The fire brigades we supply want to fight fires in tank farms, tunnels and weak buildings without sending crews in.
We need a tracked firefighting robot with a water and foam monitor, a pan-tilt camera and a winch on its nose.

1. Volume is 60 a year. The works cost should stay under 45,000 euros.
2. The monitor passes 40 L/s at 8 bar, from a straight jet to a wide spray. It aims 80 degrees to either side and from level to 75 degrees up. The robot must stay upright.
3. Water comes through two 65 mm hoses with KY65 claw couplings on G2 1/2 threads. Full hoses load the hitch with up to 5,000 N, straight back.
4. The monitor stands on a DN100 PN16 flange (220 mm across, eight M16 on 180 mm), so that the brigades' spare monitors fit.
5. It passes a 950 mm doorway. In travelling pose it is at most 1,750 mm long and 1,350 mm high. Its mass is at most 650 kg.
6. It drives at 1.2 m/s, climbs a 20 degree ramp and a 100 mm kerb, and wades through 80 mm of water.
7. The winch pulls 13 kN.
8. It works for two hours on one charge at 48 V, driving a third of the time.
9. The operator sees all round, in daylight and through smoke.
10. The robot withstands radiant heat while water is on. A firefighter may kneel on the deck (1,000 N).
11. There is an emergency stop outside. Without power, the crew can aim the monitor by hand and tow the robot away.

We run a general fabrication and machine shop with painting and electrical assembly. Regular suppliers do casting, forging, pressing, extrusion, rubber and plastic moulding, gear cutting, springs, plating and circuit boards.

**Design reasoning**

**What the jet does to a light vehicle**

At 8 bar water leaves at about 40 m/s, so 40 kg/s pushes back with 40 x 40 = 1,600 N. With the barrel 1,058 mm up, a level jet abeam tips the robot with 1,693 N m. Piece by piece I estimate 570 kg, or 5,592 N. Over half the tracks' outer width this would hold 5,592 x 0.418 = 2,337 N m, only 1.4 times the jet. I want 1.5, so that the monitor may aim level over its whole slew. Two steel bars of 24 kg, welded to the hull's floor beside the motors, make it about 620 kg, or 6,082 N: 6,082 x 0.418 = 2,542 N m, 1.5 times the jet.

**Where the monitor stands**

The muzzle reaches 852 mm from the slew axis. A monitor 400 mm ahead of the middle would make the robot 2,017 mm long, against 1,750 allowed. I put it 500 mm behind the middle, beside the hoses. The muzzle then ends over the deck, just above the camera.

**Tracks on a closed hull**

Six tyres, each with a patch of about 100 x 120 mm, would press with 84 kPa. Two tracks 140 wide and 950 long on the ground press with 23 kPa. They are rubber, cured onto an endless aramid ply.

Torsion-bar arms would need twelve sealed pivots in the hull's sides and bars across its floor, where the battery lies. Instead, sprung plungers are screwed to a box beam on each side. A spring of 5.2 mm wire gives 29.1 N/mm: 14 mm of preload carries 407 N, and 30 mm more gives 1,280 N. Its corrected shear stress there is 741 MPa, against 0.56 x 1,810 = 1,014 at rest; its fatigue life has to be worked out. I estimate that a level jet ahead uses 24 of the rear wheels' 30 mm. At 620 kg the robot also sinks (6,082 - 12 x 407) / (12 x 29.1) = 3.4 mm, so this travel is to be tested.

The rising run of the track meets a 100 mm kerb halfway between last wheel and sprocket. A bogie with two acetal rollers backs it there.

**Fitting two drives between the tracks**

A motor with brake and encoder is 270 mm long. Two in line across need 540 mm, and the hull is 504 wide inside. Even at the full 950 mm width, only 74 mm would remain for both reducers. So the motors lie lengthwise behind 16:1 bevel-helical reducers.

- Ramp: 6,082 x (sin 20 + 0.05 cos 20) = 2,366 N. At a 69.7 mm sprocket radius this is 82 N m a side, against 87 rated and 175 peak.
- Coupling: two keys in each hub bear 81 MPa at the peak. An Oldham coupling takes up the welded hull's errors.
- Shaft: the 2.5 kN peak pull loads the outer 6008 bearing with 5.0 kN, before track tension, which has to be worked in.

**Plate where possible, castings where water turns**

An aluminium hull would be lighter, but the mass limit doesn't demand it, and the cost aim favours S235. Hull and hood are laser-cut, folded and welded; at 60 a year press tools wouldn't repay. The hood hinges 40 degrees at the stern on gas springs, which gives access to the power plate. The battery goes in before the hood is hung. Two 40 mm ribs stiffen its deck.

The manifold is welded 304. Eight bar lifts its top with about 58 kN, so three 16 mm stays tie top to bottom. Standard elbows of 68 mm bore would keep the water at 11 m/s round each bend. Sand-cast stainless bends widen to 86 and 92 mm and slow it to 7 and 6 m/s.

**Two swivels from one set of pieces**

Slew and elevation share housing, spindle, bearings, seals and 54:1 worm set, which doubles each batch and serves the cost aim.

- Slew: the jet passes 52 mm beside the axis, so 1,600 x 0.052 = 83 N m. With friction I expect 96, against 130 rated.
- Elevation: the jet passes through the axis. About 12 kg at 0.3 m and 3 kg of water taken at the muzzle ask 60 N m before friction, against 108.

A 4.4 degree worm may creep under a shaking jet, so both motors have spring brakes with hand releases, and each worm a handwheel. The handwheels get past the controller, so the elevation's lower stop stands at level. With a stop at 18 degrees down, the barrel could strike the camera ahead and the video antenna abeam. Two 61916 bearings carry each spindle. Split collars wedge the castings to the spindles, and keys carry the torque.

**Setting the jet**

A fixed baffle leaves a 4.95 mm conical gap, 1,220 mm2 in area. At 40 m/s and a discharge coefficient of 0.82 that passes 40 L/s. An actuator slides a sleeve 30 mm for the spray pattern. The baffle stands on a threaded rod with two thin nuts, so the gap can be set and locked.

**Seeing, cooling and hauling**

A zoom camera and a thermal imager share one head. A slip ring lets it pan endlessly, and its worms lock themselves. A stainless rail round the deck feeds 16 spray nozzles of 2 L/min, 32 L/min in all.

The winch is a bought 48 V unit on an S355 base. Its bolts go into a bar and two pads under the sloping front plate, because 4 mm plate is too thin to tap for them.

**Power, cables and hoses**

The battery holds 48 V x 120 Ah = 5.8 kWh. Both drives at rated load take 86 A, or 4.1 kW. A third of two hours uses 2.8 kWh, and the electronics and monitor about 0.7.

The stop button opens the main contactor's coil circuit, which cuts tracks, winch and monitor and closes the brakes. One trunk cable crosses the hood's hinge. Cables to the moving monitor hang in loops behind its box. A braided PTFE hose feeds the spray rail.

**Order of building and service**

1. Weld and paint hull and hood.
2. Bolt in reducers, motors and shafts.
3. Build twelve suspension units on the bench and screw them on; add the bogies' rollers and the idlers.
4. Fit the tracks with outer wheels and drums off; tension them, then lock the jack screws and clamp bolts.
5. Fit winch, battery and power plate.
6. Equip the hood on the bench, hang it, plug the trunk, connect the gas springs and bolt it shut.

With the track off, a suspension unit comes off by six screws.

**Check against the brief**

- Cost: not costed; it must be priced before release. Plate work, shared swivels and bought drives serve it.
- Flow: to be tested; the gap must be widened for the waterway's losses.
- Wide spray: missed with the foam barrel on, whose 124 mm bore lets out a cone of only about 7 degrees. It must swing clear.
- Foam: to be tested; the hoses must bring it ready mixed.
- Aim: met, 90 degrees each way against 80, and from level to 90 against 75. With the ballast, the weight holds 2,542 N m against the 1,693 of a level jet abeam.
- Upright: to be tested. The worst sideways aim, level abeam, tips with 1,693 N m against 2,542, a factor of 1.5. Straight ahead depends on the centre of mass, still to be weighed, and the hoses' pull.
- Hose threads and monitor flange: met, G2 1/2, and 220 mm with eight M16 on 180. The spray rail is fed from the monitor's base, so a spare monitor needs an outlet for it.
- Hitch: the eyes and pin are lightly loaded, the pin with 5,000 x 32 / 4 / 1,534 = 26 MPa; the 5 mm stern sheet behind them is to be tested. On wet ground at 0.6 grip the tracks slip at about 3.6 kN, so full hoses and jet, 6.6 kN, would drag the robot back. It needs an anchor.
- Size: met, about 1,580 x 840 x 1,190 mm against 1,750 x 950 x 1,350.
- Mass: to be weighed. A first estimate, piece by piece, is 570 kg, and the ballast makes it about 620 of the 650 allowed, before the additions below.
- Speed: met, 3,000 / 16 rpm at 69.7 mm gives 1.37 m/s against 1.2. Ramp: to be tested; without hoses it asks 82 of 87 N m, on a guessed rolling drag. The hoses' full 5,000 N on top would then need 2.4 + 5.0 = 7.4 kN, beyond the drives' 5.0 kN peak. Even 650 kg grips only 3.8 kN in the wet, so I ask the buyer: may hoses be filled on arrival?
- Kerb: to be tested. Wading: the floor stands 122 mm up, 95 at full bump; the sealed wheel bearings are to be tested.
- Winch: missed. With the rope wound in, 330 N m on a 49.5 mm radius gives 6.7 kN; 13 kN would need a radius of 25 mm. At that pull the 5 mm rope has little in hand. It needs a rope that breaks above 26 kN, and a lower gear and stronger shaft for at least 13,000 x 0.0495 = 644 N m, more if the thicker rope winds higher. To haul a load, the robot needs the anchor too.
- Two hours: to be tested; 3.5 of 5.8 kWh by calculation.
- View: missed astern, where the monitor hides part of it. A daylight and a thermal camera must look astern, with a switch to the video radio, whose two channels are taken.
- Heat: missed at nose and stern, since the spray nozzles stand only along the two sides. Nose and stern need them too, placed so that their water lands on the plate, with a wider feed: 32 L/min already runs at 16 m/s through its 6.5 mm fittings. The sides are to be tested.
- Kneeling: 93 MPa in a rib; the sheet between ribs is to be tested.
- Stop: met, a latching button outside on the left. Hand aiming: to be tested; under the jet the slew's handwheel may need 96 / (54 x 0.32) / 0.039 = 142 N at its rim, so it must be larger. Towing: missed with the hood shut; the track brakes' releases are inside, so the hood must be opened first. Pull cables must bring them outside. Their travel, their force and their way past the motors' wiring have to be worked out.
- Tank farms: explosion protection isn't shown. Only the gas sensor is flameproof; I ask the buyer which zones apply, as motors and contactors may have to change.

Other trade-offs: the idlers have no springs, so track tension needs regular care. The wires run through bare holes in the camera's tilt shaft, whose edges are dressed round by hand; they need a lining. Heating of the wiring is untested.

The model doesn't hold the stronger winch, the brakes' pull cables, the cameras astern, the nozzles at nose and stern, a foam barrel that swings clear, the anchor, the larger slew handwheel and the lining in the camera's tilt shaft yet. Next:

1. Work out and draw these eight.
2. Weigh and price the robot, finish the open sums and do the open tests: no release before that.

design.py (build123d, millimetres) builds the pieces and their assembly, and ends with product, the parts list, where each made piece names the folder of its shop programs. Its other words: bodies: what moves as one, the first standing still; joins: how the copies of a body hold; joints: a tree, each at 0 in the pose drawn; stops: copies that meet at the end of a range; loops: pins that close a linkage; couples: gears, screws, belts and cables; springs: their two ends; cables: drawn only; order: each copy with the way it comes from, and how far; show: about six seconds of the product at work; yearly: how many are made in a year; spec: the ratings, loads, sizes and flows of such a product; drives: what moves each axis; tools: tool points with their payload; harnesses: wires and cables with their ends, holds and runs, cut to length. Part 1 of 8:

FILE: design.py
"""Tracked firefighting robot with a water and foam monitor, a pan-tilt camera and a nose winch. X forward, Y left, Z up."""
import functools
import math

from build123d import *


# ---------------------------------------------------------------- Standard sizes
SIDES = (-1, 1)  # right, left
CLEAR = {3: 3.4, 4: 4.5, 5: 5.5, 6: 6.6, 8: 9, 10: 11, 12: 13.5, 16: 18}  # screw holes
CAP_HEAD = {3: (5.5, 2.5), 4: (7, 3), 5: (8.5, 4), 6: (10, 5), 8: (13, 6), 10: (16, 8), 12: (18, 10)}  # ISO 4762: head, key
HEXAGON = {4: (7, 2.8, 3.2), 5: (8, 3.5, 4.7), 6: (10, 4, 5.2), 8: (13, 5.3, 6.8), 10: (16, 6.4, 8.4), 12: (18, 7.5, 10.8), 16: (24, 10, 14.8)}  # flats, head, nut
WELD_NUT = {6: (11, 5), 8: (14, 6.5)}  # DIN 929: flats, height
WASHER = {6: (6.4, 12, 1.6), 8: (8.4, 16, 1.6), 16: (17, 30, 3)}  # ISO 7089
GLAND = {12: (15, 22), 20: (24, 28)}  # flats, height
GLAND_THREAD = 8
SEAT = 0.01  # k6: a shaft over a bearing's bore
HOUSING = 0.02  # N7: a bore under a bearing's outside
DOWEL = 0.02  # a reamed hole under an m6 dowel
BUSH_PRESS = 0.04  # a plain bush over its H7 bore
EDGE = 0.5  # lead-in chamfer
LEAD_IN = 1

# ---------------------------------------------------------------- Hull
HULL_Y = 260  # half width
SIDE_T, FLOOR_T, PLATE_T, FENDER_T = 8, 5, 4, 3
BEND_R = 6
INSIDE_Y = HULL_Y - SIDE_T
FLOOR_Z, FENDER_Z, SIDE_TOP = 125, 346, 424
HOOD_X = (-625, 528)
STERN_X, NOSE_X = -695, 800
STERN_LINE = [(HOOD_X[0], SIDE_TOP), (STERN_X, 370), (STERN_X, 275)]
FLOOR_LINE = [STERN_LINE[-1], (STERN_X, 225), (-600, FLOOR_Z), (680, FLOOR_Z), (NOSE_X - PLATE_T, 262)]
GLACIS_SLOPE = 24
GLACIS_TOP = (HOOD_X[1] + PLATE_T * math.sin(math.radians(GLACIS_SLOPE)), 430)  # its lower edge meets the rim
LIP_Z, LIP_CORNER = 256, 20
NOSE_SCREW_Y, NOSE_SCREW_Z = (-240, -80, 80, 240), 282
FENDER_Y = 405
FENDER_END = [(-652, FENDER_Z), (-678, 325)]
WING_U = (GLACIS_TOP[1] - FENDER_Z) / math.sin(math.radians(GLACIS_SLOPE))  # down the glacis to where the fenders meet it
RIM_W = 26
RIM_TOP = SIDE_TOP + PLATE_T
SEAL_T, SEAL_W, SEAL_SQUEEZE = 6, 14, 2  # closed-cell EPDM
BULKHEAD_X, BULKHEAD_TOP, BULKHEAD_FLANGE, LIMBER = (-410, 130), 370, 40, 14
MOUNT_Y, MOUNT_OUT = 190, 25  # rubber mounts on the bulkheads' flanges
BED_T, BED_X, BED_Y = 12, (580, 668), 172
BED_TOP = FLOOR_Z + FLOOR_T + BED_T
BALLAST_X, BALLAST_Y, BALLAST_W, BALLAST_H = (140, 650), 213.5, 75, 80  # 24 kg a side, clear of the reducers' way in and under their couplings
BATTERY_X, BATTERY_BOLT_X, BATTERY_BOLT_Y, BATTERY_RAIL = -140, (-200, 0, 200), 190, (460, 40)
BILGE_X, BILGE_THREAD = (-520, BATTERY_X, 360), 20  # a one-way drain in each bay
HATCH_U, HATCH_Y, HATCH_T = (30, 227), 252, 4
HATCH_OPENING = ((60, 182), (-182, 182))
GASKET_T, GASKET_FITTED, WINCH_WASHER = 2.4, 1.6, (10.5, 18, 1.6)  # closed-cell EPDM, 0.08 MPa as fitted; washers in its holes take the screws' force; ISO 7092
HATCH_SCREW_U, HATCH_SCREW_PITCH = (44, 213), 118
WINCH_BOLT_U, WINCH_BOLT_Y = (71, 159), 2 * HATCH_SCREW_PITCH
WINCH_PAD_Y, WINCH_PAD = (10, 30), ((-14, 14), (-42, 14))  # for the bolts behind and ahead of the motor cheek
WINCH_WEB_X, WINCH_WEB_HOLE = (600, 664), (660, 255, 120)  # ties both pads to the floor
WINCH_BAR_U, WINCH_BAR_Y, WINCH_BAR_T = (58, 172), (224, HULL_Y - PLATE_T), 10
WINCH_GLAND_AT = (112, 210)
LUG_X, LUG_D, LUG_H, LUG_FLAT = (140, 488), 26, 38, 11
STRUT_Y, STRUT_FOOT, STRUT_HEAD, STRUT_EYE_W, STRUT_PIN = 286, (LUG_X[0], 370), (-430, 449), 10, 10
HINGE, HINGE_Y, KNUCKLE_R, KNUCKLE_T, HINGE_PLAY = (-642, 434), 170, 13, 8, 0.5
TOW_Z, TOW_T, TOW_W, TOW_REACH, TOW_HOLE = (230, 262), 10, 110, 42, 28
HITCH_D, HITCH_L = 25, 75
STERN_SOCKET_Y, STERN_SOCKET_Z = 120, 320  # key switch and charge socket
PANEL_HOLE = 22.4  # IEC 60947-5-1 operators

# ---------------------------------------------------------------- Winch, in the glacis' frame
WINCH_T, WINCH_BASE_T, FAIRLEAD_T = 5, 10, 8
WINCH_BASE_U = (58, 205)
WINCH_EAR_Y = (-30, 46)  # the base is as deep as the hatch under the motor cheek
WINCH_BASE_N = GASKET_FITTED + HATCH_T
WINCH_FLOOR = WINCH_BASE_N + WINCH_BASE_T
CHEEK_Y, CHEEK_T = (-210, 5), (15, WINCH_T)  # the right one seats the drum's bush over its whole length
WINCH_END = CHEEK_Y[0] - CHEEK_Y[1] - sum(CHEEK_T) / 2
CHEEK_OUTLINE = [(62, WINCH_FLOOR), (202, WINCH_FLOOR), (202, 44, 4), (256, 44, 4), (256, 114, 4), (62, 118, 8)]
DRUM_AT, DRUM_FLANGE, DRUM_ROPE, DRUM_PIN = (134, 80), 124, 104, 20
WINCH_SCREW_PCD = 84
FAIRLEAD_U, FAIRLEAD_N, FAIRLEAD_SLOT = (204, 256), (46, 112), (120, 26)  # the slot's edges are dressed round by hand
HOOK_AT = (262, 100, 5)
ROPE_WAY = [((186, -90, 78), (1, 0, 0)), ((256, -75, 79), (1, 0.4, 0)), ((280, 10, 30), (0, 1, -0.6)), ((262, 86, 6), (0, 1, 0))]  # from the drum to the hook's eye
FAIRLEAD_SCREW_U, FAIRLEAD_SCREW_N = 217, (62, 96)

# ---------------------------------------------------------------- Tracks and wheels
TRACK_Y, TRACK_W, BAND_T = 348, 140, 10
CORD_W, CORD_T = 128, 1.2  # 80 turns of aramid cord, cured into the band: the peak pull stretches the top run by 1 mm
CORD_PIN_D, CORD_PINS = 3, 16  # the mould's pins, which centre the ply
TREAD_H, TREAD_BASE, TREAD_TOP = 10, 17, 12
TREAD_BARS, TRACK_LUGS, GUIDE_R, GUIDE_W = 124, 58, 21, 40  # each drive lug is a half round about the cord ply
WHEEL_D, WHEEL_GAP, WHEEL_W, WHEEL_RIM, WHEEL_DISH = 130, 48, 38, 6, 24
CORD_R = WHEEL_D / 2 + 4.7  # of the cord ply round a wheel: on it, lugs and sprocket both have a pitch of 54.7
WHEEL_IN, WHEEL_OUT = WHEEL_GAP / 2, WHEEL_GAP / 2 + WHEEL_W
WHEEL_WEB = WHEEL_OUT - WHEEL_DISH
WHEEL_PITCH, WHEEL_COUNT = 190, 6
WHEEL_X = [(k - (WHEEL_COUNT - 1) / 2) * WHEEL_PITCH for k in range(WHEEL_COUNT)]
WHEEL_Z = TREAD_H + BAND_T + WHEEL_D / 2
SPROCKET, IDLER = (700, 252), (-598, 252)
BEAM_X, BEAM_Z, BEAM_W, BEAM_H, BEAM_T, BEAM_R = 527, 228, 60, 80, 8, 10
SKID_SIZE, SKID_Y, SKID_Z, SKID_RAMP = (1000, 30, 15), 341, 284, 30  # a slack top run rides on it by its lugs, clear of the spring caps
SKID_TAB_X, SKID_TAB_W, SKID_TAB_T, SKID_SLOT = [x + WHEEL_PITCH / 2 for x in WHEEL_X[:-1]], 28, 5, 11

# ---------------------------------------------------------------- Suspension; heights are above the wheel's axle
BUMP, DROOP = 30, 8
UPRIGHT_H, UPRIGHT_W, UPRIGHT_FACE, UPRIGHT_EDGE = (103, 183), 60, 32, 3
TONGUE_H, TONGUE_T = 64, 46  # reaches down between the twin wheels, and stops the eye 2 mm after the rubber ring
UPRIGHT_BACK = HULL_Y + BEAM_W - TRACK_Y
UPRIGHT_FLANGE_W, UPRIGHT_FLANGE_T = 100, 17
UPRIGHT_SCREW_X, UPRIGHT_SCREW_H = 40, (118, 143, 168)
PLUNGER_D, PLUNGER_PLAY = 35, 0.1  # ground and hard chromed
PLUNGER_BUSH, PLUNGER_BUSH_H, WIPER = (39, 20), (68, 133), (42, 4)  # outside, length; waterproof grease fills the room between the bushes
CAP_THREAD, CAP_PITCH, CAP_DEPTH, CAP_RELIEF, CAP_D, CAP_H, CAP_LID, CAP_PIN_PCD = 42, 1.5, 12, 3, 48, 10, 7, 30
BUFFER_T = 4
SPRING_H = (28, UPRIGHT_H[1] + CAP_H - CAP_LID)
PLUNGER_TOP = SPRING_H[1] - BUFFER_T - BUMP
SPRING_D, SPRING_WIRE, SPRING_COILS, SPRING_FREE = 29, 5.2, 19, 172  # 29 N/mm, 410 N as fitted: the level jet takes 24 mm of the rear wheels' travel
SPRING_GRADE = "EN 10270-2 VDSiCr, 1810 MPa"  # stress relieved, ends ground, shot-peened and preset; it works in the plunger's grease
SPRING_BORE = SPRING_D + 1  # guides the coil
EYE_D, EYE_CORNER = 68, 12
GUIDE_KEY, GUIDE_KEY_H = (8, -UPRIGHT_BACK - SPRING_BORE / 2, 25), 119.5  # width, height, length; it ends flush with the spring's bore, and the track beam shuts it into its window
GUIDE_SLOT = (GUIDE_KEY_H + (DROOP - BUMP - 3) / 2, BUMP + DROOP + 3 + GUIDE_KEY[2], GUIDE_KEY[0] + 0.15)  # ring and tongue take the bump before the slot ends
WHEEL_BEARING, WHEEL_CLIP = (20, 47, 14), (41, 49.5, 1.75)  # 6204; DIN 472
AXLE_COLLAR, AXLE_END = 26, 59
HUB_FACE = WHEEL_CLIP[2] / 2 + WHEEL_BEARING[2]
HUB_WASHER, IDLER_WASHER = (13, 35, 5), (17, 40, 6)  # DIN 6340, DIN 7349

# ---------------------------------------------------------------- Climbing bogie, in a frame along the rising run
CLIMB = math.degrees(math.atan2(SPROCKET[1] - WHEEL_Z, SPROCKET[0] - WHEEL_X[-1]))
BOGIE = ((SPROCKET[0] + WHEEL_X[-1]) / 2, (SPROCKET[1] + WHEEL_Z) / 2)
BOGIE_GAP, BOGIE_W, BOGIE_TOP, BOGIE_BOTTOM = 16, 124, 36, -57
BOGIE_STUB, BOGIE_PAD_D = (22, 32), 64
BOGIE_EDGE = [(36, BOGIE_TOP + 1), (36, 22), (58, -4), (58, -44), (48, BOGIE_BOTTOM)]
ROLLER_D, ROLLER_X, ROLLER_WAIST, ROLLER_PIN = 60, 33, 20, 12  # the waist clears the track's lugs
ROLLER_N = (ROLLER_D - WHEEL_D) / 2

# ---------------------------------------------------------------- Idler and tensioner; z is out from the hull's side
TENSION = (-25, 5)  # from a worn track to a slack one
SLIDE_X, SLIDE_H, SLIDE_T = (-54, 44), 100, 16
SLIDE_LEDGE_Y, SLIDE_LEDGE_T = 21, 10  # the clamp bolts stand so low that a spanner passes behind the track
SLIDE_SCREW_X, SLIDE_SCREW_Y, SLIDE_SCREW_D, SLIDE_WINDOW = (-27, 7), 35, 8, (-40, -15.5)
SLIDE_SLOT = (SLIDE_SCREW_X[1] - SLIDE_SCREW_X[0] + TENSION[1] - TENSION[0] + SLIDE_SCREW_D, SLIDE_SCREW_D + 0.3)
JACK_X, JACK_T, JACK_Z, JACK_PITCH = -96, 10, 8, 1.25
IDLER_BEARING, IDLER_CLIP, IDLER_SPACER, IDLER_GROOVE = (25, 52, 15), (46, 55, 2), 36, 88  # 6205; DIN 472
IDLER_SEAT = IDLER_SPACER / 2 + IDLER_BEARING[2]
STUB_D, STUB_ROOT, STUB_END = 32, 40, 60

# ---------------------------------------------------------------- Track drive; z is the distance from the robot's middle plane
DRIVE_RATIO = 16
REDUCER_Y, REDUCER_W, REDUCER_R, REDUCER_L = 90, 110, 60, 150
REDUCER_FOOT_X, REDUCER_FOOT_Y, REDUCER_FOOT_T = (-102, -50), 68, 15
COUPLING_Z, COUPLING_D, COUPLING_BORE, COUPLING_KEY = (148, 222), 68, 30, (8, 7, 32)  # two keys in each hub: 81 MPa at the peak torque
COUPLING_HUB_L, COUPLING_TONGUE, COUPLING_DISC_BORE = 33, (16, 8), 40
COUPLING_KEY_Z, COUPLING_KEY_DEPTH, HUB_KEYWAY = (165, 205), 4, 3.3
SHAFT_BEARING, SHAFT_BEARING_Z, SHAFT_CLIP, SHAFT_COLLAR = (40, 68, 15), (234, 287), (61, 71, 2.5), 47  # 6008; DIN 472
SHAFT_SEAL, SHAFT_SEAL_Z = (39.6, 62, 7), 304
CARRIER_Z, CARRIER_D, CARRIER_FLANGE, CARRIER_FLANGE_T, CARRIER_PCD, CARRIER_SCREWS = (227, 312), 90, 134, 12, 114, range(0, 360, 60)
CARRIER_RING, CARRIER_GROOVE = (97, 2.5), (96.4, 6, 1.9)  # an O-ring under the flange; the screws go in with thread sealant
STAR_T, STAR_D, STAR_TEETH, STAR_PLAY, STAR_TIP_R = 25, WHEEL_D, 8, 0.75, 3
STAR_BORE, STAR_KEY, STAR_KEY_DEPTH, STAR_PCD, STAR_SCREWS = 32, (10, 8, 22), 5, 64, range(45, 360, 90)
DRUM_WEB, DRUM_STEP, DRUM_BOSS, END_WASHER_T = 27, 31, 92, 6
MOTOR_D, MOTOR_L, MOTOR_FLANGE_T, MOTOR_PCD, MOTOR_PILOT, MOTOR_SHAFT = 110, 200, 12, 130, 95, (19, 40)
BRAKE_L, ENCODER_L, MOTOR_BOX_Z = 44, 26, -150

# ---------------------------------------------------------------- Hood
DECK_Z, DECK_Y, SHOULDER_Z = 580, 232, 548
HOOD_BOTTOM = RIM_TOP + SEAL_T - SEAL_SQUEEZE
CEILING = DECK_Z - PLATE_T
HOOD_LINE = [(HULL_Y, HOOD_BOTTOM), (HULL_Y, SHOULDER_Z), (DECK_Y, DECK_Z), (-DECK_Y, DECK_Z), (-HULL_Y, SHOULDER_Z), (-HULL_Y, HOOD_BOTTOM)]
HOOD_OPEN, HOOD_LUG_H = 40, 20
PAD_X, PAD_Y, PAD_T = (-612, -325), 207, 12  # doubler under the monitor
RIB_X, RIB_DEPTH, RIB_T = (-170, 100), 40, 6
BOSS_D, SHORT_BOSS, LONG_BOSS = 20, STRUT_Y - STRUT_EYE_W / 2 - HULL_Y, 44
STRUT_LENGTH = math.dist(STRUT_FOOT, STRUT_HEAD)
STRUT_TUBE, STRUT_GUIDE = 350, 408
LIFT_Y, LIFT_LUG_H, LIFT_LUG_T, LIFT_LUG_R, LIFT_TUBE_L = 206, 44, 12, 12, 200  # a pair of gas springs inside carries the hood
LIFT_FOOT, LIFT_HEAD = (-450, FLOOR_Z + FLOOR_T + LIFT_LUG_H), (-500, CEILING - PAD_T - LIFT_LUG_H)
LIFT_LENGTH, LIFT_SEAT = math.dist(LIFT_FOOT, LIFT_HEAD), LIFT_Y - STRUT_EYE_W / 2
LIFT_BOSS_L = HULL_Y - PLATE_T - LIFT_SEAT - STRUT_EYE_W - 1
LIFT_PIN_L, LIFT_BORE = 60, STRUT_PIN + 0.1  # boss and lug are drilled, reamed and tapped in line after welding
VENT_AT, VENT_D, VENT_WALL, VENT_H = (-422, -198), 60, 3, 122
VENT_CAP_D, VENT_CAP_H = (108, 80), 30
SENSOR_POST_AT, SENSOR_POST_H = (-430, 198), 88
SENSOR_BOX_X, SENSOR_BOX_W, SENSOR_BOX_R = (-500, -300), 70, 6
WHIP_AT, WHIP_H, VIDEO_WHIP_H = (-609, -208), 610, 230
CONDUIT_GLAND_AT, CAMERA_GLAND_AT, LAMP_GLAND_AT = (-305, -205), (416, 197), (472, 45)
STOP_BUTTON_AT = (-250, 500)  # in the open on the left side, away from the hoses
BIN_X, BIN_W, BIN_Z, BIN_T = (-642, -392), 116, (412, 578), 3
BIN_WINDOW, BIN_BACK_WINDOW = ((36, 212), (42, 146)), ((92, 158), (84, 126))
BIN_PLATE, BIN_PLATE_AT, BIN_PLATE_SCREW = (74, 92, 8), (75, 46), (25, -38)
BIN_SCREW_X, BIN_SCREW_Z = (66, 184), (62, 112)
RAIL_D, RAIL_WALL, RAIL_X, RAIL_Y, RAIL_Z, RAIL_R = 20, 4, (-604, 500), 276, 610, 60
POST_X, POST_T = [-563 + 250 * k for k in range(5)], 6
SIDE_SPRAY_X, TOP_SPRAY_X, RAIL_INLET_X = (-450, -195, 60, 315), (-585, -330, -75, 180), -200
SPRAY_BOSS_D, SPRAY_BOSS_H, SPRAY_HOLE = 14, 8, 9
INLET_BOSS_D, INLET_BOSS_H, TAIL_THREAD_L, TAIL_WASHER = 18, 12, 8, (10.7, 16, 1.5)  # a flat seat for the hose tail's bonded seal
LAMP_AT, LAMP_D, LAMP_PIVOT = (597, 170, 652), 132, 66
LAMP_OUTLET = (0, -90, -25)
LAMP_FOOT_Z, LAMP_SCREW_Y, LAMP_BRACKET_T = (542, 574), 36, 3
CONSOLE_AT, CONSOLE_SIZE = (-48, 72), (276, 236, 108)

# ---------------------------------------------------------------- Manifold under the monitor
MANIFOLD_X, MANIFOLD_Y, MANIFOLD_TOP, MANIFOLD_T, MANIFOLD_WALL, MANIFOLD_R = (-616, -368), 161, 670, 8, 6, 10
MANIFOLD_BOLTS = [(-592, -177), (-592, 177), (-350, -110), (-350, 110)]
MANIFOLD_H = MANIFOLD_TOP - DECK_Z
STAY_AT, STAY_D = [(-500, -95), (-500, 95), (-425, 0)], 16  # tie the top to the bottom under pressure
INLET_Y, INLET_BORE, INLET_THREAD, INLET_PITCH, INLET_L = 88, 63, 75.2, 2.309, 56  # G 2 1/2
DRAIN_THREAD = 14  # level with the floor of the manifold
MONITOR_X, ELEVATION_Z, BARREL_Y = -500, 1058, -52
FLANGE_D, FLANGE_T, FLANGE_PCD, FLANGE_BOLTS = 220, 20, 180, [22.5 + 45 * k for k in range(8)]  # DN100 PN16
SLEW_Z, ELEVATION_Y = 748, 57  # the swivels' inlet faces
# Between the stops. Level, the barrel clears the camera at any tilt and the video antenna, and the robot's weight holds 1.5 times the recoil's moment abeam
SLEW_RANGE, ELEVATION_RANGE, SLEEVE_TRAVEL = (-90, 90), (0, 90), 30
FEED_Z, FEED_D, FEED_L, FEED_THREAD, VALVE_L, COIL_H = 724, 20, 128, 14, 52, 46
FEED_BORE = 12
BOX_X, BOX_Y, BOX_Z, BOX_T, BOX_FRAME = (-535, -347), (118, 192), (728, 848), 3, 14
BOX_LAND, BOX_SCREW_IN, BOX_LOBE = 8, 9, (28, 19)  # the gasket runs on round the inside of each screw
BOX_STAND_X, BOX_SCREWS, BONDED_SEAL = (-490, -376), ([-32, 48], [-44]), (6.7, 11, 1)

# ---------------------------------------------------------------- Swivel, the same for slew and elevation; z runs with the water
WATER_BORE, SWIVEL_D, SWIVEL_L, COVER_T, DRAFT = 68, 142, 66, 12, 1.5
PILOT_D, PILOT_L, FACE_SEAL, FACE_SEAL_FITTED = 90, 8, (70, 89.6, 3), 2.3
SWIVEL_BEARING, SWIVEL_BEARING_Z, SWIVEL_CLIP, SWIVEL_ROOM, SWIVEL_RELIEF = (80, 110, 16), (14, 54), (76.5, 88, 2.5), 116, 102  # 61916: 20 kN at rest, against 11.5 from the recoil; DIN 471
SWIVEL_SEAT, SWIVEL_SHOULDER = SWIVEL_BEARING[1] - 2 * HOUSING, SWIVEL_BEARING_Z[1] + SWIVEL_BEARING[2]
SEAL_LAND, SEAL_GROOVE, SEAL_GROOVE_Z, SEAL_FLANGE = 75, (82.5, 3.2), (-5, 1.5), (108, 7)  # ISO 7425-2 grooves; what passes both seals runs out at the weep hole
WEEP_D, WEEP_Z = 4, 9.5
SWIVEL_RING, SWIVEL_RING_Z, SWIVEL_RING_GROOVE = (89, 2.5), 74.5, 3.4  # keeps spray out from under the collar
STOP_PIN, STOP_ANGLE, STOP_H, STOP_GROOVE = (8, 30), 90, 6, 10  # the pin stands on the tie screws' circle, and runs in a groove under the clamp
STOP_SLOT = (8.4, 8.04)  # the pin is pressed into the cover; its foot stands in this radial slot of the housing
# Spindle and casting end in like hubs, which a split collar wedges face to face. Its two screws, at 12 N m, draw them together with 45 kN; pressure and recoil would part them with 22 kN
SPIGOT_D, JOINT_Z, COLLAR_START, COLLAR_L = 90, 92, 80, 24
HUB_BORE, HUB_NECK, HUB_LIP, HUB_FLANK_Z, HUB_TAPER, HUB_PLAY = 70, 82, 6.5, 84.5, 20, 1
HUB_L = COLLAR_START + COLLAR_L + HUB_PLAY - JOINT_Z
HUB_RING, HUB_RING_GROOVE = (72, 3), (4, 2.3)
HUB_KEY, HUB_KEY_R = (6, 25, 18), 1.5
CLAMP_GAP, CLAMP_SEAT, CLAMP_SCREW_Y, CLAMP_SCREW_Z = 8, 16, (HUB_NECK + HUB_KEY[1]) / 2, 95
TIE_PCD, TIE_SCREWS, TIE_SINK = 128, (-35, 15, 65, 115, 165, 215), 6.5
WORM_MODULE, WORM_TEETH, WORM_PITCH_D, WORM_L, WORM_FACE, WORM_Z = 2, 54, 26, 44, 18, 41  # lead angle 4.4 degrees; the throated flanks bear 260 MPa under the jet, 380 at the peak
WORM_CENTRES = (WORM_MODULE * WORM_TEETH + WORM_PITCH_D) / 2
BACKLASH = 0.07  # of a module, off the wheel's teeth and off the worm's
WHEEL_OUTSIDE, WHEEL_THROAT_R, WHEEL_ROOT_R = WORM_MODULE * (WORM_TEETH + 3), WORM_PITCH_D / 2 - WORM_MODULE, WORM_PITCH_D / 2 + 1.25 * WORM_MODULE
WHEEL_ROOT_W = 1.8  # room for the cutter
WHEEL_HUB_D, SWIVEL_KEY, SWIVEL_KEY_DEPTH, WHEEL_KEYWAY = 92, (6, 6, 20), 3.3, 2.8
WHEEL_HUB_Z = (SWIVEL_BEARING_Z[0] + SWIVEL_BEARING[2] - WORM_Z, SWIVEL_BEARING_Z[1] - WORM_Z)
SWIVEL_KEY_Z = WORM_Z + sum(WHEEL_HUB_Z) / 2
WORM_BEARING, WORM_CASE_D, WORM_CASE_END, WORM_CAP_SPIGOT, WORM_CAP_PCD = (15, 32, 9), 52, 67, 5, 42  # 7002 B; shims under a cap, not drawn, set the end play
WORM_SHOULDER = WORM_CASE_END - WORM_CAP_SPIGOT - WORM_BEARING[2]
WORM_ENDS, WORM_TAIL_D, WORM_KEY, WORM_KEY_Z, TANG, HANDWHEEL_PIN_Z = (-156, 74), 14, (5, 5, 25), -100, (4, 9), -147
ADAPTER_D, ADAPTER_T, ADAPTER_PCD = 82, 10, 70
TAIL_SEAL = (13.6, 24, 7)
ELEVATION_OUTLET = (-28, 55, 37)  # the motor's angled gland, from which its lead hangs down
CORNERS = range(45, 360, 90)

# ---------------------------------------------------------------- Cast waterways: rows of (x, y, heading, outside, bore) along the centre line
RISER_HUB_D, RISER_FLANGE_T, ELBOW_HUB_D, HUB_BACK, FLANGE_DRAFT = 116, 14, 106, HUB_L + 3, 10
RISER_ROWS = [(0, 14, 90, 112, 66), (0, 26, 90, 112, 68), (4, 46, 72, 111, 80), (15, 64, 54, 107, 86), (32, 79, 36, 102, 86), (55, 92, 30, 99, 85), (78, 106, 31, 97, 84), (102, 120, 36, 96, 84),
              (121, 137, 56, 96, 84), (131, 160, 80, 96, 84), (130, 186, 105, 97, 84), (118, 209, 130, 98, 82), (97, 224, 156, 100, 78), (72, 230, 178, 102, 69), (59, 230, 180, 102, 66)]
ELBOW_ROWS = [(0, -37, -90, 102, 66), (0, -49, -89, 102, 68), (5, -70, -68, 103, 79), (18, -90, -46, 104, 87), (38, -103, -24, 105, 91), (61, -107, -3, 106, 92), (85, -101, 13, 106, 92),
              (107, -86, 21, 104, 90), (129, -69, 19, 100, 85), (152, -56, 10, 95, 78), (176, -52, 0, 92, 69), (190, -52, 0, 92, 66)]
EYE_SIZE = (6.5, 11, 8)  # holds the nozzle's cable
ELBOW_END, GAUGE_AT, GAUGE_Z = 176, (148, -58), 56

# ---------------------------------------------------------------- Nozzle; z runs from its thread to the muzzle
NOZZLE_START, NOZZLE_D, NOZZLE_L, NOZZLE_BORE, NOZZLE_MOUTH, NOZZLE_GROOVES = 200, 90, 236, 64, 82, (14, 42)
NOZZLE_THREAD, NOZZLE_THREAD_L, SPIDER_D, SPIDER_T = 80, 22, 76, 12  # M80 x 2
NOZZLE_RING, NOZZLE_RING_BORE, RING_GROOVE, NOZZLE_GAP = (77, 3), 82, 4.2, 0.3  # the thread tightens on the spider
SLEEVE_RING, SLEEVE_RING_Z = (85, 3), 212
SLEEVE_GUIDE, SLEEVE_GUIDE_Z, NOZZLE_STEP = (87, 89.95, 6), (184, 221), (89.4, 140)  # the sleeve rides on PTFE alone, and would jam only at three times its friction
BAFFLE_D, BAFFLE_Z = 76, (212, 240, 246)  # leaves the gap for 40 L/s at 8 bar
BAFFLE_ROD, BAFFLE_ROD_END = (12, 230), 242  # one thin nut locks it in the baffle, and one in the spider once the gap is set
SLEEVE_Z, SLEEVE_D, SLEEVE_SPIGOT = (180, 207, 255, 268), 148, 132
FOAM_COLLAR_END, FOAM_COLLAR_D, FOAM_GROOVES, AIR_SLOT_Z, AIR_SLOT_R = 310, 150, (287, 300), (271, 281), 62
BARREL_Z, BARREL_D, BARREL_WALL = (296, 652), 130, 3
MUZZLE_RING = (20, 2, 0.6)  # a turned groove: from the muzzle, wide, deep
ACTUATOR_H, ACTUATOR_EYE_Z, SADDLE_Z, SADDLE_T, SADDLE_SCREWS = 85, 218, (62, 124), 5, (-42, 42)
SADDLE_HOLE_DEPTH = 9.5  # blind: the waterway lies under them
ROD_EYE_H = 23

# ---------------------------------------------------------------- Pan-tilt camera; heights are above the deck
CAMERA_X, CAMERA_FOOT_D, CAMERA_FOOT_T, CAMERA_BOLT_PCD, CAMERA_BOLTS = 352, 204, 8, 186, (0, 150, 210)
CAMERA_BASE_D, CAMERA_BASE_BORE, CAMERA_BASE_TOP, PAN_PLATE_D, PAN_PLATE_T, PAN_PILOT = 166, 150, 82, 172, 10, 2
CAMERA_GLAND_ANGLE, CAMERA_GLAND_Z = 72, 58
SPOT_FACE = (30, 1.5)  # a flat seat for the gland's O-ring
HEAD_D, HEAD_WALL, HEAD_Z, HEAD_CAP_T, CAP_SPIGOT = 136, 4, (94, 332), 8, 16
TILT_Z, TILT_RANGE = 235, (-90, 90)
POD_Y, POD_D, POD_WALL, POD_X, POD_CAP_T, WINDOW_D, WINDOW_T, GERMANIUM_T = 142, 114, 3, (-108, 98), 10, 80, 6, 4
SHIELD_R, SHIELD_T, SHIELD_WRAP, SHIELD_X, SHIELD_PEAK = 62, 1.5, 96, (-122, 106), 148
# The camera's inside
CAP_SCREW_IN, CAP_RING_IN, CAP_GROOVE, HEAD_RING, POD_RING = 5, 12, 3.4, (126, 2.5), (106, 2.5)  # each cap's O-ring lies behind its screws
HEAD_SEAT, POD_SEAT, SEAT_PLAY, SEAT_MOUTH = 130, 110, 0.15, (1.2, 8)  # bored; a mouth so much wider and so deep lets the ring pass the screw holes
PAN_BEARING, PAN_BEARING_Z, PAN_CLIP, PAN_SHAFT_CLIP = (20, 42, 12), (96, 108), (36, 44.5, 1.75), (19, 24, 1.2)  # 6004; DIN 472, DIN 471
PAN_BOSS_D, PAN_BOSS_TOP, PAN_WORM_Z, PAN_FLANGE_D, PAN_FLANGE_PCD = 56, 126, 54, 50, 38
HEAD_FLOOR_Z, HEAD_FLOOR_T, WIRE_BORE = 134, 5, 12
TILT_BEARING, TILT_BEARING_Y, TILT_BOSS_D, TILT_BOSS_Y, TILT_SHAFT_END = (20, 32, 7), 64, 50, (52, 72), 100  # 6804
TILT_COLLAR, TILT_STOP_Y, TILT_STOP_FLAT, TILT_SKIRT_Y = 26, 47.5, (10, 6, 0.5), 45  # a screw's head on the shaft meets the boss's half skirt
STUB_OUTSIDE, STUB_SCREW_Y, STUB_SCREWS, STUB_DIMPLE, TILT_WIRE_Y = 36, 80, (0, 90), (5.2, 2), 28
SMALL_MODULE, SMALL_TEETH, SMALL_WORM_D, SMALL_WORM_L, SMALL_FACE, SMALL_HUB = 1, 40, 16, 20, 8, (32, 18)  # lead angle 3.6 degrees: it locks itself
SMALL_BORE, SHAFT_FLAT = 20.04, (8, 6, 0.5)  # a flat's length, half width and depth
SMALL_CENTRES = (SMALL_MODULE * SMALL_TEETH + SMALL_WORM_D) / 2
STEPPER_FACE, STEPPER_L, STEPPER_HOLES, STEPPER_PILOT, BRACKET_T = 26, 28, 31, 22, 3  # NEMA 17
SMALL_WORM_SCREW_Z, SMALL_HUB_SCREW_Z, SLIP_RING_Z, SLIP_RING_PCD, TILT_POST_AT = -16, 11, -30, 22, (-24, 36)

# ---------------------------------------------------------------- Electrics
BATTERY_SIZE, BATTERY_FOOT_T, BATTERY_PANEL_X, BATTERY_PANEL_Z = (490, 344, 212), 5, -205, 226
MOUNT_D, MOUNT_H = 20, 15
POWER_X, POWER_Y, POWER_T, POWER_WINDOW = (-455, 215), 218, 6, ((-395, -295), (-122, 122))
POWER_Z = BULKHEAD_TOP + MOUNT_H + POWER_T
EAR, EAR_T = 9, 3  # a unit's screws stand this far beyond its ends
POWER_UNITS = {  # size, places on the power plate
    "Main fuse": ((76, 36, 32), [(-361, -165)]),
    "Main contactor": ((110, 70, 56), [(-225, -165)]),
    "Distributor": ((64, 150, 36), [(-130, 0)]),
    "Converter": ((130, 72, 38), [(-200, 150)]),
    "Track driver": ((150, 92, 52), [(55, -130), (55, 130)]),
    "Winch contactor": ((70, 70, 44), [(60, 0)]),
}
LOOM_TIES = {"key": (-436, -95), "trunk": (-436, 25), "charge": (-436, 95), "loom": (-110, 92), "right": (200, -150), "winch": (200, 0), "left": (200, 110)}
TRAY_AT, TRAY_SIZE, TRAY_T, TRAY_SCREWS = 295, (190, 380), 6, ((-80, 80), (-92, 92))
RADIO_SIZE, RADIO_Y = (110, 66, 28), 146
CONVERTER_AT, CONVERTER_SIZE, CONVERTER_POST = (-35, -182), (140, 76, 42), (4, 16, 10)  # the monitor's own supply, under the deck
TIE_MOUNT_AT, TIE_MOUNT = (-40, -50), (20, 12, 5)  # holds its feed
POWER_PEGS = [25], (-33.2, -20.8)  # of the Mega-Fit header on the monitor board
BOARD_T, STANDOFF_H = 1.6, 8
CONTROL_BOARD_SIZE, MONITOR_BOARD_SIZE, BOARD_MARGIN = (110, 160), (120, 72), 5
LANES, LANE_D, LANE_DROP, HANGER_X = (-125, -75, -25, 25, 75, 125), 18, 23, -520  # cable holes in the hood's ribs
LANE_GROMMETS = ["Thin Thin Thin", "Thin Power", "Lead Lead", "Power Trunk Trunk", "Thin Thin", "Thin Thin"]
PLUGS = {  # width, height, depth in the socket
    "SB175": (54, 25, 22), "XT30": (10.2, 5.2, 6), "XT60": (15.5, 8.2, 8), "Micro-Fit 2x5": (15.9, 6.9, 6), "M12 8": (15, 15, 9), "SMA": (8, 8, 4), "JST XH 4": (12.3, 5.7, 5), "JST XH 6": (17.3, 5.7, 5),
    "JST PH 4": (9.8, 4.5, 4.5), "JST PH 6": (13.8, 4.5, 4.5), "pluggable 5.08 2": (10.2, 15, 8), **{f"pluggable 3.81 {pins}": (0.8 + 3.81 * pins, 11, 6) for pins in (2, 3, 4)},
}
CAMERA_NETS = "V_CAM GND BUS_A BUS_B VIDEO_1 RETURN_1 VIDEO_2 RETURN_2".split()  # four twisted pairs
PINOUTS = {  # the boards' sockets, with their nets from pin 1
    "Control board": {
        "J1": ("JST VH", "VIN VIN GND GND CANH CANL V_COIL COIL HAUL PAY".split()),  # trunk to the hull
        "J2": ("JST VH", "V_NODE GND CANH CANL".split()),  # monitor board
        "J3": ("JST VH", "STOP RUN".split()),  # stop button
        "J4": ("JST XH", "V_GAS GND CANH CANL".split()),  # gas sensor
        "J5": ("JST XH", CAMERA_NETS),
        "J6": ("JST XH", "V_LAMP LAMP_R".split()),
        "J7": ("JST XH", "V_LAMP LAMP_L".split()),
        "J8": ("JST XH", "V_LINK GND TX RX".split()),  # data radio
        "J9": ("JST XH", ["V_VIDEO", "GND", *CAMERA_NETS[4:]]),  # video radio
    },
    "Monitor board": {
        "J1": ("JST VH", "V_NODE GND CANH CANL".split()),
        "J2": ("JST VH", "V_SLEW GND CANH CANL".split()),
        "J3": ("JST VH", "V_ELEV GND CANH CANL".split()),
        "J4": ("JST XH", "SLEEVE_1 SLEEVE_2".split()),
        "J5": ("JST XH", "V_VALVE VALVE".split()),
        "J6": ("Mega-Fit", "+24V GND".split()),  # motor supply
    },
}


# ---------------------------------------------------------------- Modelling features
UP, DOWN, FORE, AFT, LEFT, RIGHT = (0, 0, 1), (0, 0, -1), (1, 0, 0), (-1, 0, 0), (0, 1, 0), (0, -1, 0)
HERE = Location()
FLIP = Rot(0, 180, 0)
CUT = Mode.SUBTRACT


def sin(degrees):
    return math.sin(math.radians(degrees))


def cos(degrees):
    return math.cos(math.radians(degrees))


def tan(degrees):
    return math.tan(math.radians(degrees))


def place(origin, z=UP, x=None):
    """A frame by its origin, its z axis and its x axis."""
    return Plane(origin, x or (FORE if abs(Vector(z).X) < 1e-6 else LEFT), z).location


def outward(side, x, y, z):
    """A frame on one side of the robot, with z pointing out and y up."""
    return place((x, side * y, z), (0, side, 0), (-side, 0, 0))


def circle_of(diameter, angles, z=0):
    return [Pos(diameter / 2 * cos(a), diameter / 2 * sin(a), z) for a in angles]


def radial(diameter, angles, z=0):
    """Frames on a cylinder, each with z pointing away from its axis."""
    return [Rot(0, 0, a) * place((diameter / 2, 0, z), FORE) for a in angles]


def grid(xs, ys, z=0):
    return [Pos(x, y, z) for x in xs for y in ys]


def both(value):
    return (-value, value)


def within(frames, *spots):
    return [frame * spot for frame in frames for spot in spots]


def behind(frames, depth):
    """Where the nuts stand for screws that pass through so much metal."""
    return within(frames, Pos(0, 0, -depth) * FLIP)


def outline(*corners):
    """A flat face through (x, y) corners; a third number rounds that corner."""
    face = Face(Wire.make_polygon([c[:2] for c in corners]))
    for x, y, radius in (c for c in corners if len(c) == 3):
        face = face.fillet_2d(radius, [face.vertices().sort_by_distance((x, y, 0))[0]])
    return face if face.normal_at().Z > 0 else -face


def half_section(*corners):
    """What is revolved about Z, through (diameter, z) corners; a third number chamfers that corner."""
    spots, points = [Vector(c[0] / 2, 0, c[1]) for c in corners], []
    for k, (corner, spot) in enumerate(zip(corners, spots)):
        beside = (spots[k - 1], spots[(k + 1) % len(spots)])
        points += [spot + (p - spot).normalized() * corner[2] for p in beside] if len(corner) == 3 else [spot]
    return Face(Wire.make_polygon(points))


def groove(d, root, z, width):
    return [(d, z), (root, z), (root, z + width), (d, z + width)]


def folded(path, thickness, radius):
    """The section of a bent sheet: the metal lies left of the path, and radius is inside each bend."""
    spots = [Vector(p) for p in path]
    lefts = [Vector(UP).cross(b - a).normalized() for a, b in zip(spots, spots[1:])]
    near, far = [], []
    for spot, before, after in zip(spots, [lefts[0], *lefts], [*lefts, lefts[-1]]):
        across = spot + (before + after) * (thickness / (1 + before.dot(after)))
        turn = before.cross(after).Z
        near.append((spot.X, spot.Y, radius + thickness * (turn > 0))[:3 if abs(turn) > 1e-6 else 2])
        far.append((across.X, across.Y, radius + thickness * (turn < 0))[:3 if abs(turn) > 1e-6 else 2])
    return outline(*near, *far[::-1])


def boss(diameter, z0, z1, *places, mode=Mode.ADD):
    with Locations(*within(places or [HERE], Pos(0, 0, (z0 + z1) / 2))):
        Cylinder(diameter / 2, abs(z1 - z0), mode=mode)


def holes(diameter, depth, *places):
    """Holes that go into the work from each place, against its z axis."""
    boss(diameter, -depth, 0, *places, mode=CUT)


def pad(xs, ys, zs, *places, mode=Mode.ADD):
    with Locations(*within(places or [HERE], Pos(*(sum(span) / 2 for span in (xs, ys, zs))))):
        Box(*(abs(span[1] - span[0]) for span in (xs, ys, zs)), mode=mode)


def panel(xs, ys, radius=0):
    return outline(*[(xs[i], ys[j], radius)[:3 if radius else 2] for i, j in ((0, 0), (1, 0), (1, 1), (0, 1))])


def hexagon(flats, z):
    return Pos(0, 0, z) * outline(*[(flats / 2 / cos(30) * cos(a), flats / 2 / cos(30) * sin(a)) for a in range(0, 360, 60)])


def slot(length, width):
    with BuildSketch(mode=Mode.PRIVATE) as sketch:
        SlotOverall(length, width)
    return sketch.face()


def keyseat(diameter, z, key, depth, side=1):
    """A seat for a DIN 6885 A key (width, height, length) on the +X or -X side of a shaft along Z."""
    extrude(place((side * (diameter / 2 - depth), 0, z), (side, 0, 0), UP) * slot(key[2], key[0]), key[1], mode=CUT)


# ---------------------------------------------------------------- Frames and hole patterns
GLACIS = place((GLACIS_TOP[0], 0, GLACIS_TOP[1]), (sin(GLACIS_SLOPE), 0, cos(GLACIS_SLOPE)), (cos(GLACIS_SLOPE), 0, -sin(GLACIS_SLOPE)))
HATCH_SCREWS = [*grid(HATCH_SCREW_U, [k * HATCH_SCREW_PITCH for k in (-2, -1, 1, 2)], WINCH_BASE_N), Pos(sum(HATCH_SCREW_U) / 2, WINCH_BOLT_Y, WINCH_BASE_N)]
WINCH_PADS = [Pos(u, y) for u, y in zip(HATCH_SCREW_U, WINCH_PAD_Y)]
WINCH_BOLTS = within(grid(WINCH_BOLT_U, [-WINCH_BOLT_Y]) + WINCH_PADS, Pos(0, 0, WINCH_FLOOR))
WINCH_GLAND = Pos(*WINCH_GLAND_AT, WINCH_BASE_N)
NOSE_SCREWS = [place((NOSE_X, y, NOSE_SCREW_Z), FORE) for y in NOSE_SCREW_Y]
WINCH = GLACIS * place((DRUM_AT[0], CHEEK_Y[1] + WINCH_T / 2, DRUM_AT[1]), LEFT)
CHEEK_SCREWS = [[GLACIS * place((FAIRLEAD_SCREW_U, y + s * t / 2, n), (0, s, 0)) for n in FAIRLEAD_SCREW_N] for s, y, t in zip(SIDES, CHEEK_Y, CHEEK_T)]
BULKHEADS = [Pos(BULKHEAD_X[0], 0, 0) * Rot(0, 0, 180), Pos(BULKHEAD_X[1], 0, 0)]

BILGE_DRAINS = within(grid(BILGE_X, [0], FLOOR_Z), FLIP)
MOUNTS = grid([MOUNT_OUT], both(MOUNT_Y), BULKHEAD_TOP)
STRUT_SEAT = place((0, STRUT_Y - STRUT_EYE_W / 2 - HULL_Y - LUG_FLAT, STRUT_FOOT[1] - RIM_TOP), LEFT)
STERN_SOCKETS = [place((STERN_X, y, STERN_SOCKET_Z), AFT) for y in both(STERN_SOCKET_Y)]

STATIONS = [outward(s, x, TRACK_Y, WHEEL_Z) for s in SIDES for x in WHEEL_X]
RISE = Rot(-90, 0, 0)  # turns a station's z upward
PLUNGERS = within(STATIONS, RISE)
UPRIGHT_MOUTH = RISE * Pos(0, 0, UPRIGHT_H[1])
WHEELS = within(STATIONS, HERE, FLIP)
UPRIGHT_SCREWS = grid(both(UPRIGHT_SCREW_X), UPRIGHT_SCREW_H, UPRIGHT_BACK + UPRIGHT_FLANGE_T)
BOGIES = [outward(s, BOGIE[0], HULL_Y + BOGIE_GAP, BOGIE[1]) * Rot(0, 0, -s * CLIMB) for s in SIDES]
SKID_TABS = [place((x, s * SKID_Y, SKID_Z), UP, (s, 0, 0)) for s in SIDES for x in SKID_TAB_X]
ROLLERS = within(BOGIES, *grid(both(ROLLER_X), [ROLLER_N]))
SLIDES = [place((IDLER[0], s * HULL_Y, IDLER[1]), (0, s, 0)) for s in SIDES]
SLIDE_SCREWS = grid(SLIDE_SCREW_X, both(SLIDE_SCREW_Y))
SLIDE_SEATS = within(SLIDE_SCREWS, Pos(0, 0, SLIDE_LEDGE_T))
JACKS = within(SLIDES, place((JACK_X, 0, JACK_Z), AFT))
JACK_HOLE = place((SLIDE_X[0], 0, JACK_Z), AFT)
IDLERS = within(SLIDES, Pos(0, 0, TRACK_Y - HULL_Y))
SHAFTS = [place((SPROCKET[0], 0, SPROCKET[1]), (0, s, 0), UP) for s in SIDES]
STARS = within(SHAFTS, Pos(0, 0, TRACK_Y))
REDUCERS = grid([SPROCKET[0]], both(REDUCER_Y), SPROCKET[1])
REDUCER_INPUT = place((-REDUCER_L, 0, 0), FORE, UP)
REDUCER_FEET = grid(REDUCER_FOOT_X, both(REDUCER_FOOT_Y), BED_TOP + REDUCER_FOOT_T - SPROCKET[1])
MOTORS = within(REDUCERS, REDUCER_INPUT)
MOTOR_SCREWS = within(circle_of(MOTOR_PCD, range(45, 360, 90)), FLIP)


def on_deck(x, y):
    return Pos(x, y, DECK_Z)


def strut_frames(foot, head, y):
    return [place((foot[0], s * y, foot[1]), (head[0] - foot[0], 0, head[1] - foot[1])) for s in SIDES]


def stroke(foot, head):
    """How far a gas spring runs out as the hood opens."""
    return ((Vector(head) - Vector(HINGE)).rotate(Axis.Z, HOOD_OPEN) + Vector(HINGE) - Vector(foot)).length - math.dist(foot, head)


HOOD_HINGE = place((HINGE[0], 0, HINGE[1]), RIGHT)
HOOD_LUGS = [place((x, s * (HULL_Y + LUG_FLAT), RIM_TOP + HOOD_LUG_H), UP, (s, 0, 0)) for s in SIDES for x in LUG_X]
STRUTS, STRUT_STROKE = strut_frames(STRUT_FOOT, STRUT_HEAD, STRUT_Y), stroke(STRUT_FOOT, STRUT_HEAD)
LIFTS, LIFT_STROKE = strut_frames(LIFT_FOOT, LIFT_HEAD, LIFT_Y), stroke(LIFT_FOOT, LIFT_HEAD)
LIFT_HOLES = [outward(s, LIFT_HEAD[0], HULL_Y, LIFT_HEAD[1]) for s in SIDES]
BIN_L, BIN_H = BIN_X[1] - BIN_X[0], BIN_Z[1] - BIN_Z[0]
BINS = [outward(s, BIN_X[s > 0], HULL_Y + LONG_BOSS, BIN_Z[0]) for s in SIDES]
BIN_SCREWS = grid(BIN_SCREW_X, BIN_SCREW_Z, BIN_T)
BIN_ENDS = [place((BIN_L, *BIN_PLATE_AT), FORE, DOWN), place((0, *BIN_PLATE_AT), AFT, UP)]  # the forward end of the right bin, and of the left
BIN_PLATES = [frame * end for frame, end in zip(BINS, BIN_ENDS)]
BIN_PLATE_SCREWS = grid(both(BIN_PLATE_SCREW[0]), [BIN_PLATE_SCREW[1]], BIN_PLATE[2])
SPRAYS = within(grid(SIDE_SPRAY_X, both(RAIL_Y), RAIL_Z - RAIL_D / 2), FLIP) + grid(TOP_SPRAY_X, both(RAIL_Y), RAIL_Z + RAIL_D / 2)
RAIL_INLET = Pos(RAIL_INLET_X, RAIL_Y, RAIL_Z + RAIL_D / 2)
LAMPS = [place((LAMP_AT[0], y, LAMP_AT[2]), FORE) for y in both(LAMP_AT[1])]
LAMP_PIVOTS = radial(2 * LAMP_PIVOT, (0, 180))
LAMP_SCREWS = grid(both(LAMP_SCREW_Y), [sum(LAMP_FOOT_Z) / 2 - LAMP_AT[2]], HOOD_X[1] + LAMP_BRACKET_T - LAMP_AT[0])
LAMP_GLANDS = [on_deck(LAMP_GLAND_AT[0], y) for y in both(LAMP_GLAND_AT[1])]
DECK_GLANDS = [on_deck(*CONDUIT_GLAND_AT), on_deck(*CAMERA_GLAND_AT)]
STOP_BUTTON = outward(1, STOP_BUTTON_AT[0], HULL_Y, STOP_BUTTON_AT[1])
SENSOR_BOX = Pos(*SENSOR_POST_AT, DECK_Z + SENSOR_POST_H + SENSOR_BOX_W / 2)
GAS_SENSOR = SENSOR_BOX * place((SENSOR_BOX_X[1] + PLATE_T - SENSOR_POST_AT[0], 0, 0), FORE)
VIDEO_WHIP = SENSOR_BOX * Pos(0, 0, SENSOR_BOX_W / 2)

MANIFOLD_BACK = place((MANIFOLD_X[0], 0, DECK_Z + MANIFOLD_H / 2), AFT)
INLETS = within([MANIFOLD_BACK], *grid(both(INLET_Y), [0]))
DRAIN = Pos(0, MANIFOLD_H / 2 - MANIFOLD_T - DRAIN_THREAD / 2)
FLANGE_SEATS = within([Pos(MONITOR_X, 0, MANIFOLD_TOP)], *circle_of(FLANGE_PCD, FLANGE_BOLTS, 2 * FLANGE_T))
SLEW = place((MONITOR_X, 0, SLEW_Z), UP, RIGHT)
ELEVATION = place((MONITOR_X, ELEVATION_Y, ELEVATION_Z), RIGHT, FORE)
SWIVELS = [SLEW, ELEVATION]
WORM = place((0, -WORM_CENTRES, WORM_Z), FORE, LEFT)
WORMS = within(SWIVELS, WORM)
WORM_HEAD, WORM_TAIL = Pos(0, 0, WORM_CASE_END), FLIP * Pos(0, 0, WORM_CASE_END)
WEEP, GREASE_PORT = radial(SWIVEL_D + 2, [270], WEEP_Z)[0], radial(SWIVEL_D + 2, [90], WORM_Z)[0]
STOP_SEAT = circle_of(TIE_PCD, [STOP_ANGLE], COLLAR_START + STOP_H - 1 - STOP_PIN[1])[0]
CLAMP_SCREWS = [place((-CLAMP_SEAT, y, CLAMP_SCREW_Z), AFT) for y in both(CLAMP_SCREW_Y)]
RISER = place((MONITOR_X, 0, SLEW_Z + COLLAR_START), FORE, LEFT)
RISER_INLET = place((0, JOINT_Z - COLLAR_START, 0), LEFT, AFT)
RISER_OUTLET = RISER.inverse() * ELEVATION
ELBOW = Pos(MONITOR_X, 0, ELEVATION_Z)
ELBOW_INLET = place((0, ELEVATION_Y - JOINT_Z, 0), RIGHT, FORE)
CABLE_EYE = Pos(ELBOW_ROWS[5][:2]) * Rot(0, 0, ELBOW_ROWS[5][2]) * Rot(45, 0, 0) * place((-EYE_SIZE[2] / 2, -(ELBOW_ROWS[5][3] + EYE_SIZE[1]) / 2, 0), FORE)
NOZZLE = place((MONITOR_X + NOZZLE_START, BARREL_Y, ELEVATION_Z), FORE, UP)
SADDLE_HOLES = [spot for z in (SADDLE_Z[0] + 10, SADDLE_Z[1] - 10) for spot in radial(NOZZLE_D, SADDLE_SCREWS, z)]
FOAM_SCREWS = radial(FOAM_COLLAR_D, (60, 180, 300), sum(SLEEVE_Z[2:]) / 2)
FEED = place((MONITOR_X + SWIVEL_D / 2 - FEED_THREAD, 0, FEED_Z), FORE, UP)
VALVE = FEED * Pos(0, 0, FEED_L - FEED_THREAD)
COIL = place((26, 0, VALVE_L / 2), FORE)
HOSE_PORTS = [RAIL_INLET * Pos(0, 0, INLET_BOSS_H), VALVE * Pos(0, 0, VALVE_L)]
BOX_L, BOX_H, BOX_DEPTH = BOX_X[1] - BOX_X[0], BOX_Z[1] - BOX_Z[0], BOX_Y[1] - BOX_Y[0]
BOX = outward(-1, sum(BOX_X) / 2, BOX_Y[0], sum(BOX_Z) / 2)
BOX_RIM = BOX * Pos(0, 0, BOX_DEPTH + PLATE_T)
BOX_LID_SCREWS = grid((*both(BOX_L / 2 - BOX_SCREW_IN), 0), both(BOX_H / 2 - BOX_SCREW_IN))
BOX_BACK_GLANDS = [place((-BOX_L / 2, y, 54), AFT) for y in both(43)]  # slew motor, elevation motor
BOX_FRONT_GLANDS = [place((BOX_L / 2, 40, z), FORE) for z in (54, 28)]  # nozzle, valve
STAND_TIE = Pos(10, -96)
BOX_CONDUIT = place((BOX_L / 2, -36, 42), FORE)

CAMERA = on_deck(CAMERA_X, 0)
CAMERA_GLAND = radial(CAMERA_BASE_D - 2 * SPOT_FACE[1], [CAMERA_GLAND_ANGLE], CAMERA_GLAND_Z)[0]
PAN_SCREWS = circle_of((CAMERA_BASE_D + CAMERA_BASE_BORE) / 2, (20, 160, 200, 340), CAMERA_BASE_TOP + PAN_PLATE_T)
PAN_SET = CAMERA * Pos(0, 0, PAN_WORM_Z) * Rot(0, 0, 180)
TILT_SET = CAMERA * place((0, 0, TILT_Z), RIGHT, DOWN)
SMALL_WORM = place((0, -SMALL_CENTRES, 0), AFT, LEFT)
STEPPER = SMALL_WORM * Pos(0, 0, -STEPPER_FACE)
STEPPER_SCREWS = grid(both(STEPPER_HOLES / 2), both(STEPPER_HOLES / 2), BRACKET_T)
SMALL_WHEELS = within([PAN_SET, TILT_SET], Rot(0, 0, -90))
